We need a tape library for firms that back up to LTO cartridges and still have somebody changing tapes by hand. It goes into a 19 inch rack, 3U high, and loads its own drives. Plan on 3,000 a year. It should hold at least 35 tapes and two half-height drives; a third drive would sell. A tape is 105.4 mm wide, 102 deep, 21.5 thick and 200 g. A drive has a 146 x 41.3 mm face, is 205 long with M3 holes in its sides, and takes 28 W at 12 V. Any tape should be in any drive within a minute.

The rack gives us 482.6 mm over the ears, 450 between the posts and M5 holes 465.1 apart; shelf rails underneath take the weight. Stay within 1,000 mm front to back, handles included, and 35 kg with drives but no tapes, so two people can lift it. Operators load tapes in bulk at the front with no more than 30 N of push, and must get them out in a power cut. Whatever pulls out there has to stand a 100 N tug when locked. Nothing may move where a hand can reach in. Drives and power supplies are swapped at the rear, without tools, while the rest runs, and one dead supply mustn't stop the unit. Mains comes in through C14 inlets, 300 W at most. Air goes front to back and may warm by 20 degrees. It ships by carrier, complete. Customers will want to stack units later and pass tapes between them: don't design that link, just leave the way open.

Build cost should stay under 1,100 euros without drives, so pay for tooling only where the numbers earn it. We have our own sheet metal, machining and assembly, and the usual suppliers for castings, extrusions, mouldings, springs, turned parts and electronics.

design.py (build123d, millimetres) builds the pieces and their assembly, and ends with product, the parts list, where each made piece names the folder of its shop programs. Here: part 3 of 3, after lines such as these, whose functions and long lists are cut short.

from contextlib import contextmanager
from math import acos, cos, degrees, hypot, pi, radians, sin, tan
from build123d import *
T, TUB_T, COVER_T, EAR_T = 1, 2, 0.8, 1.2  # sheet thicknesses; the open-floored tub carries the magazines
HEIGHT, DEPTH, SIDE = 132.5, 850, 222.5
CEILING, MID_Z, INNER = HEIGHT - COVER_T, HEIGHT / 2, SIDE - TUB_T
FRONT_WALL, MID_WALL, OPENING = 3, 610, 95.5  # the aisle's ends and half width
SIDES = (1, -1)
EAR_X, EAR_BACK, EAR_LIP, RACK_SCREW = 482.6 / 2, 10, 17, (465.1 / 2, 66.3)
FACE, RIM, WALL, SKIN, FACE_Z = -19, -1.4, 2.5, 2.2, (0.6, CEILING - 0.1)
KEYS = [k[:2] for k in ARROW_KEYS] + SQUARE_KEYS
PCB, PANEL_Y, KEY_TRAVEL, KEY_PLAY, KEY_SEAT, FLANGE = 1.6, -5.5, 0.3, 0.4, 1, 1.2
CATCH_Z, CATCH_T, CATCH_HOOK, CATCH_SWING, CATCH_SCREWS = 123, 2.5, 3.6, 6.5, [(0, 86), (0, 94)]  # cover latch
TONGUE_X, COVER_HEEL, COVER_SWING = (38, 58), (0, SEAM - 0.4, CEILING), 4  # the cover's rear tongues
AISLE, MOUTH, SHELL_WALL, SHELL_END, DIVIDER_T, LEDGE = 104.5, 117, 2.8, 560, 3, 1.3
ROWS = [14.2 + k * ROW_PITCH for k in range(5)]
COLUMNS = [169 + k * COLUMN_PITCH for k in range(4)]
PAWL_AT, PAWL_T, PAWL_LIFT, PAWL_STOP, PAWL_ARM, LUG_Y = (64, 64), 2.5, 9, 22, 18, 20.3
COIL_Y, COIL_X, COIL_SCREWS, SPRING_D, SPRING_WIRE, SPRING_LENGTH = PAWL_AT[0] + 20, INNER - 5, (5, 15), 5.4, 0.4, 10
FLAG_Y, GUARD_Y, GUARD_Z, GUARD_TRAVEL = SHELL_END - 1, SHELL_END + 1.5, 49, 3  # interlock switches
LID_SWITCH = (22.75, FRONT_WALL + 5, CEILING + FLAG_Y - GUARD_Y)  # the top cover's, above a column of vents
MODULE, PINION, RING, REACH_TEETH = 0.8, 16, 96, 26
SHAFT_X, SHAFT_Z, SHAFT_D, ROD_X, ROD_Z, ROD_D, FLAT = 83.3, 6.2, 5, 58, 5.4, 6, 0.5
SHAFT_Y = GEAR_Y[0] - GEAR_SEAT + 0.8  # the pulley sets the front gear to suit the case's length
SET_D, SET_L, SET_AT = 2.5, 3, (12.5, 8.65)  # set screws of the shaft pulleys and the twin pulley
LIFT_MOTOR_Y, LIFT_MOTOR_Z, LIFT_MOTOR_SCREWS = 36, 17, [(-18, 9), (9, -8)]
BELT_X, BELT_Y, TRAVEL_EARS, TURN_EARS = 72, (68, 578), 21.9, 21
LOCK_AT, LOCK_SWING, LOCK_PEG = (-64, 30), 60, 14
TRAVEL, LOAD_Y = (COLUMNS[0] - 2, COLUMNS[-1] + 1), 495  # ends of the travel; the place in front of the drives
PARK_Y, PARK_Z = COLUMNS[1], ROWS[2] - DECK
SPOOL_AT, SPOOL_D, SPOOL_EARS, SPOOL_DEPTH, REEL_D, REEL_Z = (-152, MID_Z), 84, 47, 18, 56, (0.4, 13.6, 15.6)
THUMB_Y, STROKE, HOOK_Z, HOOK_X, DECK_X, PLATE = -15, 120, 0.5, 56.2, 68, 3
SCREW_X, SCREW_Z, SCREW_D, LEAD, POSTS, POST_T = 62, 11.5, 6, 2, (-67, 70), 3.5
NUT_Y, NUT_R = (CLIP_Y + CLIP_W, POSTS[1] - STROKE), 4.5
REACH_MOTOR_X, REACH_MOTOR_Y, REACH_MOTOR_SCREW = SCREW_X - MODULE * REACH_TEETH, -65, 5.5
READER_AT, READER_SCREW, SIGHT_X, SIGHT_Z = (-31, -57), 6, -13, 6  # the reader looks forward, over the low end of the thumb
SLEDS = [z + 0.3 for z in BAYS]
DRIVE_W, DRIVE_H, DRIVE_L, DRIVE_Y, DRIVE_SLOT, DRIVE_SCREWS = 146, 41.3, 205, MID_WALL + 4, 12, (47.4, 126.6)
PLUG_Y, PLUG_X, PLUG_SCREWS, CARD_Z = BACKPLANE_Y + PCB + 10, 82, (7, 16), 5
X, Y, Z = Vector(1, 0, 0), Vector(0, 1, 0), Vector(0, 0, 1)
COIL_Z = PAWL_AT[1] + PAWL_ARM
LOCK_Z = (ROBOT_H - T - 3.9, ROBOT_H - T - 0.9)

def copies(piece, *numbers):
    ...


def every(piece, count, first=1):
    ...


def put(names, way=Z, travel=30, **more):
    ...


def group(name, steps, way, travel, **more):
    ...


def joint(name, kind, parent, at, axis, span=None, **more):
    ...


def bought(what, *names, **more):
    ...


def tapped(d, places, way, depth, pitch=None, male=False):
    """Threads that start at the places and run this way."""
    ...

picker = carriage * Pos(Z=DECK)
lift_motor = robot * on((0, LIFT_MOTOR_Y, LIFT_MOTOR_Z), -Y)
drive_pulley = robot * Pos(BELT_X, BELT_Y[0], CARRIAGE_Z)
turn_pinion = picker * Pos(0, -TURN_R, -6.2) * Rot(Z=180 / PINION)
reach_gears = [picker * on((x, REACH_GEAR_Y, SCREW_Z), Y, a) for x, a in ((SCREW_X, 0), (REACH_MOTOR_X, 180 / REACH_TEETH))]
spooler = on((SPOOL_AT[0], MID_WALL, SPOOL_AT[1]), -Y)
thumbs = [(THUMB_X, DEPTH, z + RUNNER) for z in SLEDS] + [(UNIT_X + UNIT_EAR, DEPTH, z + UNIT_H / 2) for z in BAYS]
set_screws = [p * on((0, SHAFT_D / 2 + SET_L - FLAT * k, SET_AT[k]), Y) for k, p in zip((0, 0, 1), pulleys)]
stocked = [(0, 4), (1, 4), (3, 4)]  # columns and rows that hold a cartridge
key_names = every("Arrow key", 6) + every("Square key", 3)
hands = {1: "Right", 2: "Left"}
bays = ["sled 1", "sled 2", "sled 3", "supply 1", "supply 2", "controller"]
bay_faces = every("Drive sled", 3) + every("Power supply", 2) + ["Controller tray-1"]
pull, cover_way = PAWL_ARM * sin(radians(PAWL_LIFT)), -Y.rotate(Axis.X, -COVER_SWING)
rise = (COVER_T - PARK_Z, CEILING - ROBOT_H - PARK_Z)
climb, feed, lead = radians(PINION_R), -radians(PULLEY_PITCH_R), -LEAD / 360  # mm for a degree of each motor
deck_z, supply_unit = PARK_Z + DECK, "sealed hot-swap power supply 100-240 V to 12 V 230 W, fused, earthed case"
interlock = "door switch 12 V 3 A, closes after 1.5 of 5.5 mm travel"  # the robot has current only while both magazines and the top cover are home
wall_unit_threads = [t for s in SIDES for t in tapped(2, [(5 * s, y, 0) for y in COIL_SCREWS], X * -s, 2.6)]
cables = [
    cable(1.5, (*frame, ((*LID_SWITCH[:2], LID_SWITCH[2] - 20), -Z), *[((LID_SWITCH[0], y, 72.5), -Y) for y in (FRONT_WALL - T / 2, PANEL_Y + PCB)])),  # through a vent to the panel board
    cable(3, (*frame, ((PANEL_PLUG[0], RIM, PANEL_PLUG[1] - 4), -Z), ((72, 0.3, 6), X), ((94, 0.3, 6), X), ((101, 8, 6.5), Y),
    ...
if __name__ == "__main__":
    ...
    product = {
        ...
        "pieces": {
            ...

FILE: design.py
            **bought("ISO7045 M2x3 with thread lock", "Switch screw"),
            **bought("TAPPING 4.2x9.5", "Fan screw"),
            **bought("TAPPING 2.9x9.5", "Keeper screw", "Bezel screw", "Panel screw", "Magazine screw", finish="zinc steel"),
            **bought("flat-head chassis screw M3x4, head 4.6, with thread lock", "Floor screw", "Rear cover screw", "Housing screw", "Deck screw", material="steel", threads=tapped(3, [(0, 0, -0.8)], -Z, 3.2, male=True)),
            **bought("captive rack screw M5x20", "Captive rack screw", material="steel", finish="blackened steel", hosted=True, threads=tapped(5, [(0, 0, -11.8)], -Z, 8.2, male=True)),
            **bought("captive panel thumbscrew M3", "Thumbscrew ferrule", material="steel"),
            **bought("captive panel thumbscrew M3", "Captive thumbscrew", material="steel", threads=tapped(3, [(0, 0, 0)], -Z, 2.5, male=True)),
            **{name: {"bought": f"STANDOFF M3x{n}"} for name, n in (("Robot board post", 3), ("Pawl post", 5), ("Turn stop", 4), ("Lock post", 5), ("Controller post", 5),
                                                                   ("Pivot post", 6), ("Backplane post", 8), ("Idler post", 10), ("Motor post", 12))},
            **bought("ISO4026 M2.5x3 with thread lock", "Set screw"),
            **bought("wave spring 9 x 4.3 x 0.15, free height 1.5, 8 N", "Lock wave washer", material="stainless spring steel 301", flexible=True),
            **bought("DIN6799 4", "Screw clip", "Shaft clip"),
            **bought("push-on retaining washer for a 3 mm shaft", "Gear retainer", material="spring steel", flexible=True),
            **bought("tensioning spring clip for a 6 mm belt, 15 N", "Belt clip", material="spring steel", flexible=True),
            **bought("grommet for an 8 mm hole in 1 mm sheet", "Grommet", material="rubber", finish="black rubber"),
            **bought("self-adhesive cable clip", "Cable clip", material="PA6 V0", finish="black plastic"),
            **bought("pull knob 14 x 19, tapped M3", "Sled knob", material="aluminium", threads=tapped(3, [(0, 0, 0)], Z, 7)),
            **bought("ground shaft 6 h6, hardened stainless", "Guide rod", material="stainless steel"),
            **bought("tactile switch 6 x 6 x 12, through-hole, 1.6 N", "Key switch", "Switch stem", material="plastic", finish="black plastic", grams=0.2),
            **bought("graphic LCD 4 inch 240 x 128, 5 V 0.5 W", "Display", material="glass", finish="#7d9c88 plastic", grams=70),
            **bought("USB-A socket, upright", "USB socket", material="steel", finish="nickel", grams=2),
            **bought("pull solenoid 12 V 4 W 3 N, 3 mm stroke", "Plunger", material="steel"),
            **bought("pull solenoid 12 V 4 W 3 N, 3 mm stroke", "Solenoid", material="steel", threads=wall_unit_threads),
            **bought(interlock, "Interlock button", material="acetal", finish="black plastic"),
            **bought(interlock, "Interlock switch", material="PBT V0", finish="black plastic", threads=wall_unit_threads),
            **bought("worm gear motor 12 V 6 W 40 rpm 0.4 Nm with encoder", "Lift motor shaft", material="steel"),
            **bought("worm gear motor 12 V 6 W 40 rpm 0.4 Nm with encoder", "Lift motor", material="steel", grams=120, threads=tapped(3, [(u, v, 0) for u, v in LIFT_MOTOR_SCREWS], -Z, 6)),
            **bought("round hybrid stepper motor 36 mm 12 V 6 W 0.12 Nm with GT2 pulley, 16 teeth", "Travel pulley", material="aluminium"),
            **bought("round hybrid stepper motor 36 mm 12 V 6 W 0.12 Nm with GT2 pulley, 16 teeth", "Travel motor", material="steel", grams=90),
            **bought("stepper motor 35 mm 12 V 2 W 0.02 Nm, 3.75 degree steps, tapped ears", "Turn motor shaft", material="steel"),
            **bought("stepper motor 35 mm 12 V 2 W 0.02 Nm, 3.75 degree steps, tapped ears", "Turn motor", material="steel", grams=70, threads=tapped(3, [(s * TURN_EARS, 0, 0) for s in SIDES], -Z, 2)),
            **bought("gear motor 16 mm 12 V 6 W 800 rpm 0.04 Nm with encoder", "Reach motor shaft", material="steel"),
            **bought("gear motor 16 mm 12 V 6 W 800 rpm 0.04 Nm with encoder", "Reach motor", material="steel", grams=30, threads=tapped(2, [(0, s * REACH_MOTOR_SCREW, 0) for s in SIDES], -Z, 4)),
            **bought("GT2 pulley 16 teeth, bore 5", "Shaft pulley", material="aluminium", threads=tapped(SET_D, [(0, 6.5, SET_AT[0])], -Y, 4)),
            **bought("GT2 twin pulley 16 teeth, bore 5", "Twin pulley", material="aluminium", threads=tapped(SET_D, [(0, 6.5, SET_AT[1])], -Y, 4)),
            **bought("GT2 idler 16 teeth, bushed", "Idler", material="acetal", finish="black plastic"),
            **bought("toothed belt GT2 200 x 6", "Lift belt", material="rubber", finish="black rubber"),
            **bought("toothed belt GT2 1052 x 6", "Travel belt", material="rubber", finish="black rubber"),
            **bought("spiral spring 8 x 0.3, stainless", "Spiral spring", material="stainless spring steel 301", flexible=True),
            **bought("barcode reader module with cartridge sensor 5 V 0.6 W, field 53 degrees", "Barcode reader", material="plastic", finish="black plastic", grams=8, threads=tapped(3, [(s * READER_SCREW, 0, 0) for s in SIDES], Z, 5)),
            **bought("LTO cartridge", "Cartridge", material="PC", finish="#7a2430 plastic", grams=200, prop=True),
            **bought("LTO tape drive, half height, SAS, 12 V 28 W", "Tape drive", material="steel", finish="zinc steel", grams=1500,  # with the converter for its 5 V
                     threads=[t for s in SIDES for t in tapped(3, [(s * DRIVE_W / 2, y, 10) for y in DRIVE_SCREWS], X * -s, 5)]),
            **bought("fan 40 x 20 12 V 3 W 15 CFM 200 Pa", "Fan", material="PBT", finish="black plastic", grams=30),
            **bought("blind-mate plug, 8 pins, 10 A", "Bay plug", material="PBT V0", finish="black plastic", grams=5, threads=tapped(2, [(0, PLUG_Y + y, 0) for y in PLUG_SCREWS], Z, 5)),
            **bought("blind-mate socket, 8 pins, 10 A", "Bay socket", material="PBT V0", finish="black plastic", grams=3),
            **bought("double-layer capacitor 25 F 2.7 V, 16 x 26, radial", "Charge cell", material="aluminium", finish="black plastic", grams=7),
            **bought(supply_unit, "Power supply", material="steel", finish="zinc steel", grams=1000),
            **bought(supply_unit, "Mains inlet", material="PA6 V0", finish="black plastic", grams=8),
        },
        "bodies": {
            "frame": [],
            "cover": ["Top cover-1"],
            "cover interlock button": ["Interlock button-3"],
            **{f"key {n}": [key, f"Switch stem-{n}"] for n, key in enumerate(key_names, 1)},  # a key only rests on its stem
            **{f"{h.lower()} magazine": [f"{h} magazine front-1", f"{h} magazine shell-1", *every("Magazine screw", 4, 4 * n - 3), *every("Divider", 5, 5 * n - 4), *every("Cartridge", 3, 3 * n - 2)] for n, h in hands.items()},
            **{f"{h.lower()} {part.lower()}": [f"{part}-{n}"] for n, h in hands.items() for part in ("Pawl", "Plunger", "Interlock button")},
            "lift": ["Lift tray-1", "Lift motor-1", "Travel motor-1", "Idler post-1", "Idler screw-1", "Travel belt-1", "Belt clip-1", "Lift housing-1", "Lock post-1", "Lock wave washer-1", "Lock screw-1", "Robot board-1",
                     *every("Block screw", 8), *[c for p in ("Corner block", "Robot board post", "Robot board screw") for c in every(p, 4)],
                     *[c for p in ("Guide rod", "Lift motor screw", "Lift belt", "Motor post", "Travel motor screw", "Housing screw") for c in every(p, 2)]],
            "lift motor": ["Lift motor shaft-1", "Twin pulley-1", "Set screw-3"],
            **{f"{h.lower()} shaft": [f"Lift shaft-{n}", f"Shaft clip-{n}", f"Shaft pulley-{n}", f"Set screw-{n}", *every("Climbing gear", 2, 2 * n - 1)] for n, h in hands.items()},
            "lock": ["Lock lever-1"],
            "reel": ["Reel-1"],
            "travel motor": ["Travel pulley-1"],
            "idler": ["Idler-1"],
            "travel": ["Carriage-1"],
            "turn": ["Picker deck-1", "Grommet-3", "Pivot post-1", "Pivot screw-1", "Turn stop-1", "Turn motor-1", "Barcode reader-1", "Right picker guide-1", "Left picker guide-1", "Reach motor-1",
                     *every("Deck screw", 4), *every("Guide screw", 4), *every("Reach motor screw", 2)],
            "turn motor": ["Turn motor shaft-1", "Turn pinion-1"],
            "reach motor": ["Reach motor shaft-1", "Reach gear-2", "Gear retainer-2"],
            "lead screw": ["Lead screw-1", "Screw clip-1", "Reach gear-1", "Gear retainer-1"],
            "reach": ["Thumb-1", "Hook-1", "Cartridge-7", *every("Hook screw", 2)],
            **{f"sled {n}": [f"{p}-{n}" for p in ("Drive sled", "Tape drive", "Fan", "Bay plug", "Thumbscrew ferrule", "Sled knob", "Knob screw")] + every("Drive screw", 4, 4 * n - 3) + every("Fan screw", 2, 2 * n - 1) + every("Plug screw", 2, 2 * n - 1) for n in (1, 2, 3)},
            **{f"supply {n}": [f"Power supply-{n}", f"Mains inlet-{n}", f"Thumbscrew ferrule-{n + 3}"] for n in (1, 2)},
            "controller": ["Controller tray-1", "Controller board-1", "Bay plug-4", "Thumbscrew ferrule-6", *every("Charge cell", 5), *every("Controller post", 4), *every("Controller screw", 4)],
            **{f"{bay} screw": [f"Captive thumbscrew-{n}"] for n, bay in enumerate(bays, 1)},
        },
        "joins": [
            *[[c, host, "press"] for host, posts in (
                ("Tub-1", every("Pawl post", 4)), ("Mid wall-1", every("Backplane post", 6)), ("Lift housing-1", ["Lock post-1"]), ("Controller tray-1", every("Controller post", 4)),
                ("Lift tray-1", ["Idler post-1", *every("Motor post", 2), *every("Robot board post", 4)]), ("Picker deck-1", ["Pivot post-1", "Turn stop-1"]),
                ("Lift shaft-1", every("Climbing gear", 2)), ("Lift shaft-2", every("Climbing gear", 2, 3)),
                ("Turn motor shaft-1", ["Turn pinion-1"]), ("Lead screw-1", ["Reach gear-1"]), ("Reach motor shaft-1", ["Reach gear-2"])) for c in posts],
            ["Gear retainer-1", "Lead screw-1", "clamp"], ["Gear retainer-2", "Reach motor shaft-1", "clamp"], ["Belt clip-1", "Travel belt-1", "clamp"],
            *[[c, "Tub-1", "glue"] for c in every("Cable clip", 12)],
            *[[f"Thumbscrew ferrule-{n}", face, "press"] for n, face in enumerate(bay_faces, 1)],
            *[[c, f"{h} magazine shell-1", "snap"] for n, h in hands.items() for c in every("Divider", 5, 5 * n - 4)],
            *[[c, "Panel board-1", "solder"] for c in ["Display-1", "USB socket-1", *every("Key switch", 9)]],
            *[[c, "Backplane-1", "solder"] for c in every("Bay socket", 6)],
            *[[c, "Controller board-1", "solder"] for c in ["Bay plug-4", *every("Charge cell", 5)]],
            *[[f"Cartridge-{3 * n + k}", f"Divider-{5 * n + c + 1 + n}", "snap"] for n in (0, 1) for k, (c, _) in enumerate(stocked, 1)],  # the detent fingers
        ],
        "joints": [
            joint("cover", "turn-slide", "frame", COVER_HEEL, cover_way, {"turn": [0, COVER_SWING], "slide": [0, MID_WALL]}, about=-X, comes_out=True, holds_by="hand",
                  after={"cover latch": CATCH_SWING, "cover.turn": COVER_SWING}),  # unlatched, its front is raised and it is drawn out of the mid wall
            *[joint(f"key {n}", "slide", "frame", (x, FACE, z), Y, [-KEY_PLAY, KEY_TRAVEL]) for n, (x, z) in enumerate(KEYS, 1)],
            joint("cover interlock button", "slide", "frame", LID_SWITCH, Z, [0, GUARD_TRAVEL]),
            *[j for n, s, h in zip(hands, SIDES, ("right", "left")) for j in (
                joint(f"{h} plunger", "slide", "frame", (s * COIL_X, COIL_Y, COIL_Z), Y, [0, pull]),
                joint(f"{h} pawl", "hinge", "frame", (s * (INNER - 1.5), *PAWL_AT), -X, [0, PAWL_LIFT]),
                joint(f"{h} magazine", "slide", "frame", (s * 160, 0, MID_Z), -Y, [0, SHELL_END + 30], comes_out=True, after={f"{h} plunger": pull}, holds_by=[f"Pawl-{n}", f"{h.title()} magazine shell-1"]),
                joint(f"{h} interlock button", "slide", "frame", (s * COIL_X, GUARD_Y, GUARD_Z), -Y, [0, GUARD_TRAVEL]),
                joint(f"{h} shaft", "hinge", "lift", (s * SHAFT_X, SHAFT_Y, PARK_Z + SHAFT_Z), Y))],
            joint("lift", "slide", "frame", (0, PARK_Y, PARK_Z), Z, rise),
            joint("lift motor", "hinge", "lift", lift_motor.position, Y, [r / climb for r in rise], holds_by=["Lift motor-1", "Lift motor shaft-1"]),
            joint("lock", "hinge", "lift", (*LOCK_AT, PARK_Z + LOCK_Z[0]), -Z, [0, LOCK_SWING], holds_by=["Lock wave washer-1", "Lock lever-1"]),
            joint("reel", "hinge", "frame", spooler.position, Y, [-110, 110]),
            joint("travel motor", "hinge", "lift", drive_pulley.position, Z, [(y - PARK_Y) / feed for y in TRAVEL[::-1]]),
            joint("idler", "hinge", "lift", (BELT_X, BELT_Y[1], PARK_Z), Z),
            joint("travel", "slide", "lift", (0, PARK_Y, PARK_Z + ROD_Z), Y, [y - PARK_Y for y in TRAVEL]),
            joint("turn", "hinge", "travel", picker.position, Z, [-90, 90]),
            joint("turn motor", "hinge", "turn", turn_pinion.position, Z, [s * 90 * RING / PINION for s in (-1, 1)]),
            joint("reach motor", "hinge", "turn", reach_gears[1].position, Y, [0, -STROKE / lead]),
            joint("lead screw", "hinge", "turn", reach_gears[0].position, Y),
            joint("reach", "slide", "turn", (SCREW_X, PARK_Y + NUT_Y[1], deck_z + SCREW_Z), Y, [0, STROKE]),
            *[j for bay, p in zip(bays, thumbs) for j in (  # a thumbscrew stays in its ferrule and leaves with its unit
                joint(bay, "slide", "frame", p, Y, [0, 250], comes_out=True, after={f"{bay} screw": 1900}),
                joint(f"{bay} screw", "screw", "frame", p, Y, [0, 1900], pitch=0.5, comes_out=True))],
        ],
        "limbs": [{"name": "cover latch", "of": "Cover latch-1", "box": [[-6, -1, 98], [6, 6, HEIGHT]], "at": [0, 1, 98], "axis": X, "range": [0, CATCH_SWING]}],
        "followers": [{"joint": f"{name} interlock button", "between": [f"Interlock button-{n}", piece], "toward": 1}
                      for n, (name, piece) in enumerate((("right", "Right magazine shell-1"), ("left", "Left magazine shell-1"), ("cover", "Top cover-1")), 1)],
        "stops": [
            {"joint": "lift", "at": rise[0], "between": ["Lift tray-1", "Bottom cover-1"]},
            {"joint": "lift", "at": rise[1], "between": ["Lift housing-1", "Top cover-1"]},
            *[{"joint": "travel", "at": y - PARK_Y, "between": ["Carriage-1", "Lift tray-1"]} for y in TRAVEL],
            *[{"joint": "turn", "at": a, "between": ["Turn stop-1", "Carriage-1"]} for a in (-90, 90)],
            *[{"joint": "lock", "at": a, "between": ["Lock lever-1", "Lift housing-1"]} for a in (0, LOCK_SWING)],
            {"joint": "reach", "at": STROKE, "between": ["Thumb-1", "Right picker guide-1"]},
        ],
        "loops": [{"between": [f"{h} pawl", f"{h} plunger"], "at": (s * (INNER - 1.5), PAWL_AT[0], COIL_Z), "axis": X, "type": "slot", "along": Z} for s, h in zip(SIDES, ("right", "left"))],

        "couples": [
            *[{"follows": f"{h.lower()} shaft", "drive": "lift motor", "between": [f"Shaft pulley-{n}", "Twin pulley-1"], "belt": f"Lift belt-{n}"} for n, h in hands.items()],
            {"follows": "lift", "drive": "right shaft", "ratio": climb, "between": ["Track-1", "Climbing gear-1"]},
            {"follows": "idler", "drive": "travel motor", "between": ["Idler-1", "Travel pulley-1"], "belt": "Travel belt-1"},
            {"follows": "travel", "drive": "travel motor", "ratio": feed, "between": ["Carriage-1", "Travel pulley-1"], "belt": "Travel belt-1"},  # the carriage is clamped to one strand
            {"follows": "turn", "drive": "turn motor", "ratio": PINION / RING, "between": ["Carriage-1", "Turn pinion-1"]},
            {"follows": "lead screw", "drive": "reach motor", "ratio": -1, "between": ["Reach gear-1", "Reach gear-2"]},
            {"follows": "reach", "drive": "lead screw", "ratio": lead, "between": ["Thumb-1", "Lead screw-1"]},
        ],
        "springs": [
            *[{"copy": f"Pawl spring-{n}", "from": ["frame", (s * COIL_X, COIL_Y, COIL_Z)], "to": [f"{hands[n].lower()} plunger", (s * COIL_X, COIL_Y - SPRING_LENGTH, COIL_Z)]} for n, s in zip(hands, SIDES)],
            {"copy": "Spiral spring-1", "from": ["frame", (spooler * Pos(-5, 0, 6)).position], "to": ["reel", (spooler * Pos(REEL_D / 2 - 1, 0, 6)).position]},
        ],
        "cables": cables,
        "order": [
            put("Tub-1"),
            put(every("Pawl post", 2), X), put(every("Pawl post", 2, 3), -X), put(every("Magazine rail", 2), -X), put(every("Magazine rail", 2, 3), X),
            *[put([f"Cable clip-{n}" for n in range(first, 13, 3)], way) for first, way in enumerate((Z, -X, X), 1)],
            *group("mid wall", [put("Mid wall-1"), put(every("Backplane post", 6), -Y), put(every("Grommet", 2), Y),
                                *group("backplane", [put("Backplane-1"), put(every("Bay socket", 6), Y)], Y, 40), put(every("Backplane screw", 6), Y),
                                put(every("Track", 2, 3), -Y), put(every("Track screw", 4, 5), -Y),
                                *group("spooler", [put("Spooler case-1"), put("Reel-1", Y), put("Spiral spring-1", Y)], -Y, 40), put(every("Spooler screw", 2), -Y)], Z, 150),
            *group("right bay", [put("Right bay wall-1"), put(every("Shelf", 2), -Y, 220), put(every("Shelf rivet", 4), -X)], Z, 150),
            put("Left bay wall-1", Z, 150),
            put(every("Floor screw", 6, 5), -Z),
            put(every("Side rivet", 15), X), put(every("Side rivet", 11, 16), -X),
            put(["Right ear-1", "Left ear-1"], -Y), put(every("Ear rivet", 8), -Y), put(every("Screw keeper", 2), Y),
            put(every("Keeper screw", 4) + every("Captive rack screw", 2), -Y),
            *[step for n, s in zip(hands, SIDES) for step in (
                put(f"Pawl-{n}", X * -s), put(f"Pawl screw-{n}", X * -s),
                *group(f"solenoid {n}", [put(f"Plunger-{n}"), put(f"Pawl spring-{n}", Y, 40), put(f"Solenoid-{n}", Y)], X * -s, 30),
                put([f"Interlock switch-{n}", f"Interlock button-{n}"], X * -s), put(every("Wall screw", 4, 4 * n - 3), X * s))],
            *group("robot", [
                put("Lift tray-1"), put(["Idler post-1", *every("Motor post", 2), *every("Robot board post", 4)], -Z),
                *group("carriage", [
                    put("Carriage-1"),
                    *group("picker", [
                        put("Picker deck-1"), put(["Pivot post-1", "Turn stop-1"]), put("Grommet-3"),
                        put(["Reach motor-1", "Reach motor shaft-1"], Y), put(every("Reach motor screw", 2), -Y),
                        put(["Turn motor-1", "Turn motor shaft-1"]), put("Barcode reader-1"), put(every("Deck screw", 4), -Z), put("Turn pinion-1", -Z),
                        put("Right picker guide-1"), put(every("Guide screw", 2)),
                        {"group": "thumb", "steps": [put("Thumb-1"), put("Hook-1", -Z), put(every("Hook screw", 2))]}, {"put": ["@thumb"], "path": [Y * 55, X * -3.5, Z * 40]},
                        put("Left picker guide-1"), put(every("Guide screw", 2, 3)),
                        put("Lead screw-1", Y, 160), put("Screw clip-1"), put("Reach gear-1", -Y), put("Reach gear-2", -Y), put(every("Gear retainer", 2), -Y)], Z, 30),
                    put("Pivot screw-1", -Z), put(every("Guide rod", 2), Y, 400), put(every("Corner block", 2), -Y), put(every("Corner block", 2, 3), Y)], Z, 50),
                put(every("Block screw", 8)),
                put(["Lift motor-1", "Lift motor shaft-1"], Y), put(every("Lift motor screw", 2), -Y), put("Twin pulley-1", -Y),
                put("Robot board-1"), put(every("Robot board screw", 4)),
                put(every("Lift shaft", 2), -Y, 620), put(every("Shaft clip", 2)), put(every("Shaft pulley", 2), -Y),
                *[put(f"Set screw-{n}", p.z_axis.direction, 5) for n, p in enumerate(set_screws, 1)],
                put(every("Lift belt", 2), in_place="wound"), put(copies("Climbing gear", 1, 3), -Y), put(copies("Climbing gear", 2, 4), Y),
                put("Idler-1"), put("Idler screw-1"),
                put(["Travel motor-1", "Travel pulley-1"], Z, 40), put(every("Travel motor screw", 2)), put("Travel belt-1", in_place="wound"), put("Belt clip-1"),
                *group("housing", [put("Lift housing-1"), put("Lock post-1"), put("Lock wave washer-1", -Z), put("Lock lever-1", -Z), put("Lock screw-1", -Z)], Z, 50),
                put(every("Housing screw", 2), -Z)], -Y, 700),
            *group("front", [
                put("Front wall-1"), put("Cover latch-1", -Y), put(every("Latch screw", 2), -Y),
                put(["Interlock switch-3", "Interlock button-3"], Y), put(every("Switch screw", 2), -Y),
                *group("panel", [put("Bezel-1"), put(key_names + ["Light pipe-1"], Y),
                                 *group("panel board", [put("Panel board-1"), put(["Display-1", "USB socket-1"], -Y),
                                                        *[put([f"Key switch-{n}", f"Switch stem-{n}"], -Y) for n in range(1, 10)]], Y, 40),
                                 put(every("Panel screw", 5), Y)], -Y, 40),
                put(every("Bezel screw", 4), Y), put(every("Track", 2), Y, 50), put(every("Track screw", 4), Y)], -Y, 60),
            put(every("Floor screw", 4), -Z),
            put("Bottom cover-1", -Z), *[{"put": [f"Bottom cover screw-{n}"], "path": [Y * y, Z * 15, X * x, Z * HEIGHT]} for n, (y, x) in enumerate([(y, x) for y in (40, -40) for x in (60, -60)], 1)],
            put("Cartridge-7", Z, 90),
            put("Rear cover-1"), put(every("Rear cover screw", 4)),
            *[step for n in (1, 2, 3) for step in group(f"sled {n}", [
                put(f"Drive sled-{n}"), put([f"Thumbscrew ferrule-{n}", f"Captive thumbscrew-{n}"], Y), put(f"Fan-{n}", -Y), put(every("Fan screw", 2, 2 * n - 1), Y),
                put(f"Sled knob-{n}", Y), put(f"Knob screw-{n}", -Y),
                put(f"Tape drive-{n}", Z, 50), put(every("Drive screw", 2, 4 * n - 3), X), put(every("Drive screw", 2, 4 * n - 1), -X),
                put(f"Bay plug-{n}"), put(every("Plug screw", 2, 2 * n - 1), -Z)], Y, 260)],

            *[step for n in (1, 2) for step in group(f"supply {n}", [put([f"Power supply-{n}", f"Mains inlet-{n}"]), put([f"Thumbscrew ferrule-{n + 3}", f"Captive thumbscrew-{n + 3}"], Y)], Y, 260)],
            *group("controller", [put("Controller tray-1"), put(every("Controller post", 4), -Z), put(["Thumbscrew ferrule-6", "Captive thumbscrew-6"], Y),
                                  *group("card", [put("Controller board-1"), put(["Bay plug-4", *every("Charge cell", 5)])], Z, 50), put(every("Controller screw", 4))], Y, 260),
            *[step for n, (s, h) in enumerate(zip(SIDES, hands.values()), 1) for step in group(f"{h} magazine", [
                put(f"{h} magazine shell-1"), put(f"{h} magazine front-1", -Y, 50), put(every("Magazine screw", 4, 4 * n - 3), Y),
                put(every("Divider", 5, 5 * n - 4), X * -s, 110)], -Y, 600)],
            *[put(every("Cartridge", 3, 3 * n - 2), X * -s, 110) for n, s in zip(hands, SIDES)],
            put("Top cover-1", cover_way, turn={"at": COVER_HEEL, "axis": -X, "angle": COVER_SWING}),
        ],
        "show": [
            {"move": {"right plunger": pull}, "light": True, "seconds": 0.2},
            {"move": {"right magazine": 300}, "seconds": 0.8},
            {"move": {"right magazine": 0}, "seconds": 0.6},
            {"move": {"right plunger": 0, "cover latch": CATCH_SWING}, "seconds": 0.2},
            {"move": {"cover.turn": COVER_SWING}, "seconds": 0.2},
            {"move": {"cover.slide": MID_WALL}, "seconds": 0.5},
            {"move": {"turn motor": -90 * RING / PINION, "lift motor": (ROWS[4] - deck_z) / climb, "travel motor": (COLUMNS[2] - PARK_Y) / feed}, "seconds": 1},
            {"move": {"reach motor": -95 / lead}, "seconds": 0.7},
            {"move": {"reach motor": 0}, "seconds": 0.6},
            {"move": {"turn motor": 0, "lift motor": (SLEDS[1] + T + DRIVE_SLOT - deck_z) / climb, "travel motor": (LOAD_Y - PARK_Y) / feed}, "seconds": 1},
            {"move": {"reach motor": -STROKE / lead}, "seconds": 0.9},
        ],
        "carries": [{"on": every("Divider", 5, first), "newtons": 39} for first in (1, 6)],  # 20 cartridges each
        "part_of": "19 inch rack",
        "spec": {
            "size": [2 * EAR_X, 890, HEIGHT], "grams": 28000, "volts": 230, "watts": 230,
            "mates": [["Right ear-1", "rack 19 3U"], ["Mains inlet-1", "C14"], ["Drive sled-1", "fan 40 seat"]],
            "swap": {"pull": -Y, "grip": "Right ear-1", "tools": True, "undo": every("Captive rack screw", 2)},
            "air": {"in": -Y, "watts": 110, "rise": 15},
            "work": [{"drive": "reach motor", "by": "motor", "out": "reach", "travel": STROKE, "newtons": 10, "rated": 40},
                     {"drive": "travel motor", "by": "motor", "out": "travel", "travel": 330, "newtons": 10, "rated": 120},
                     {"drive": "lift motor", "by": "motor", "out": "lift", "travel": 94, "newtons": 25, "rated": 400}],
        },
    }
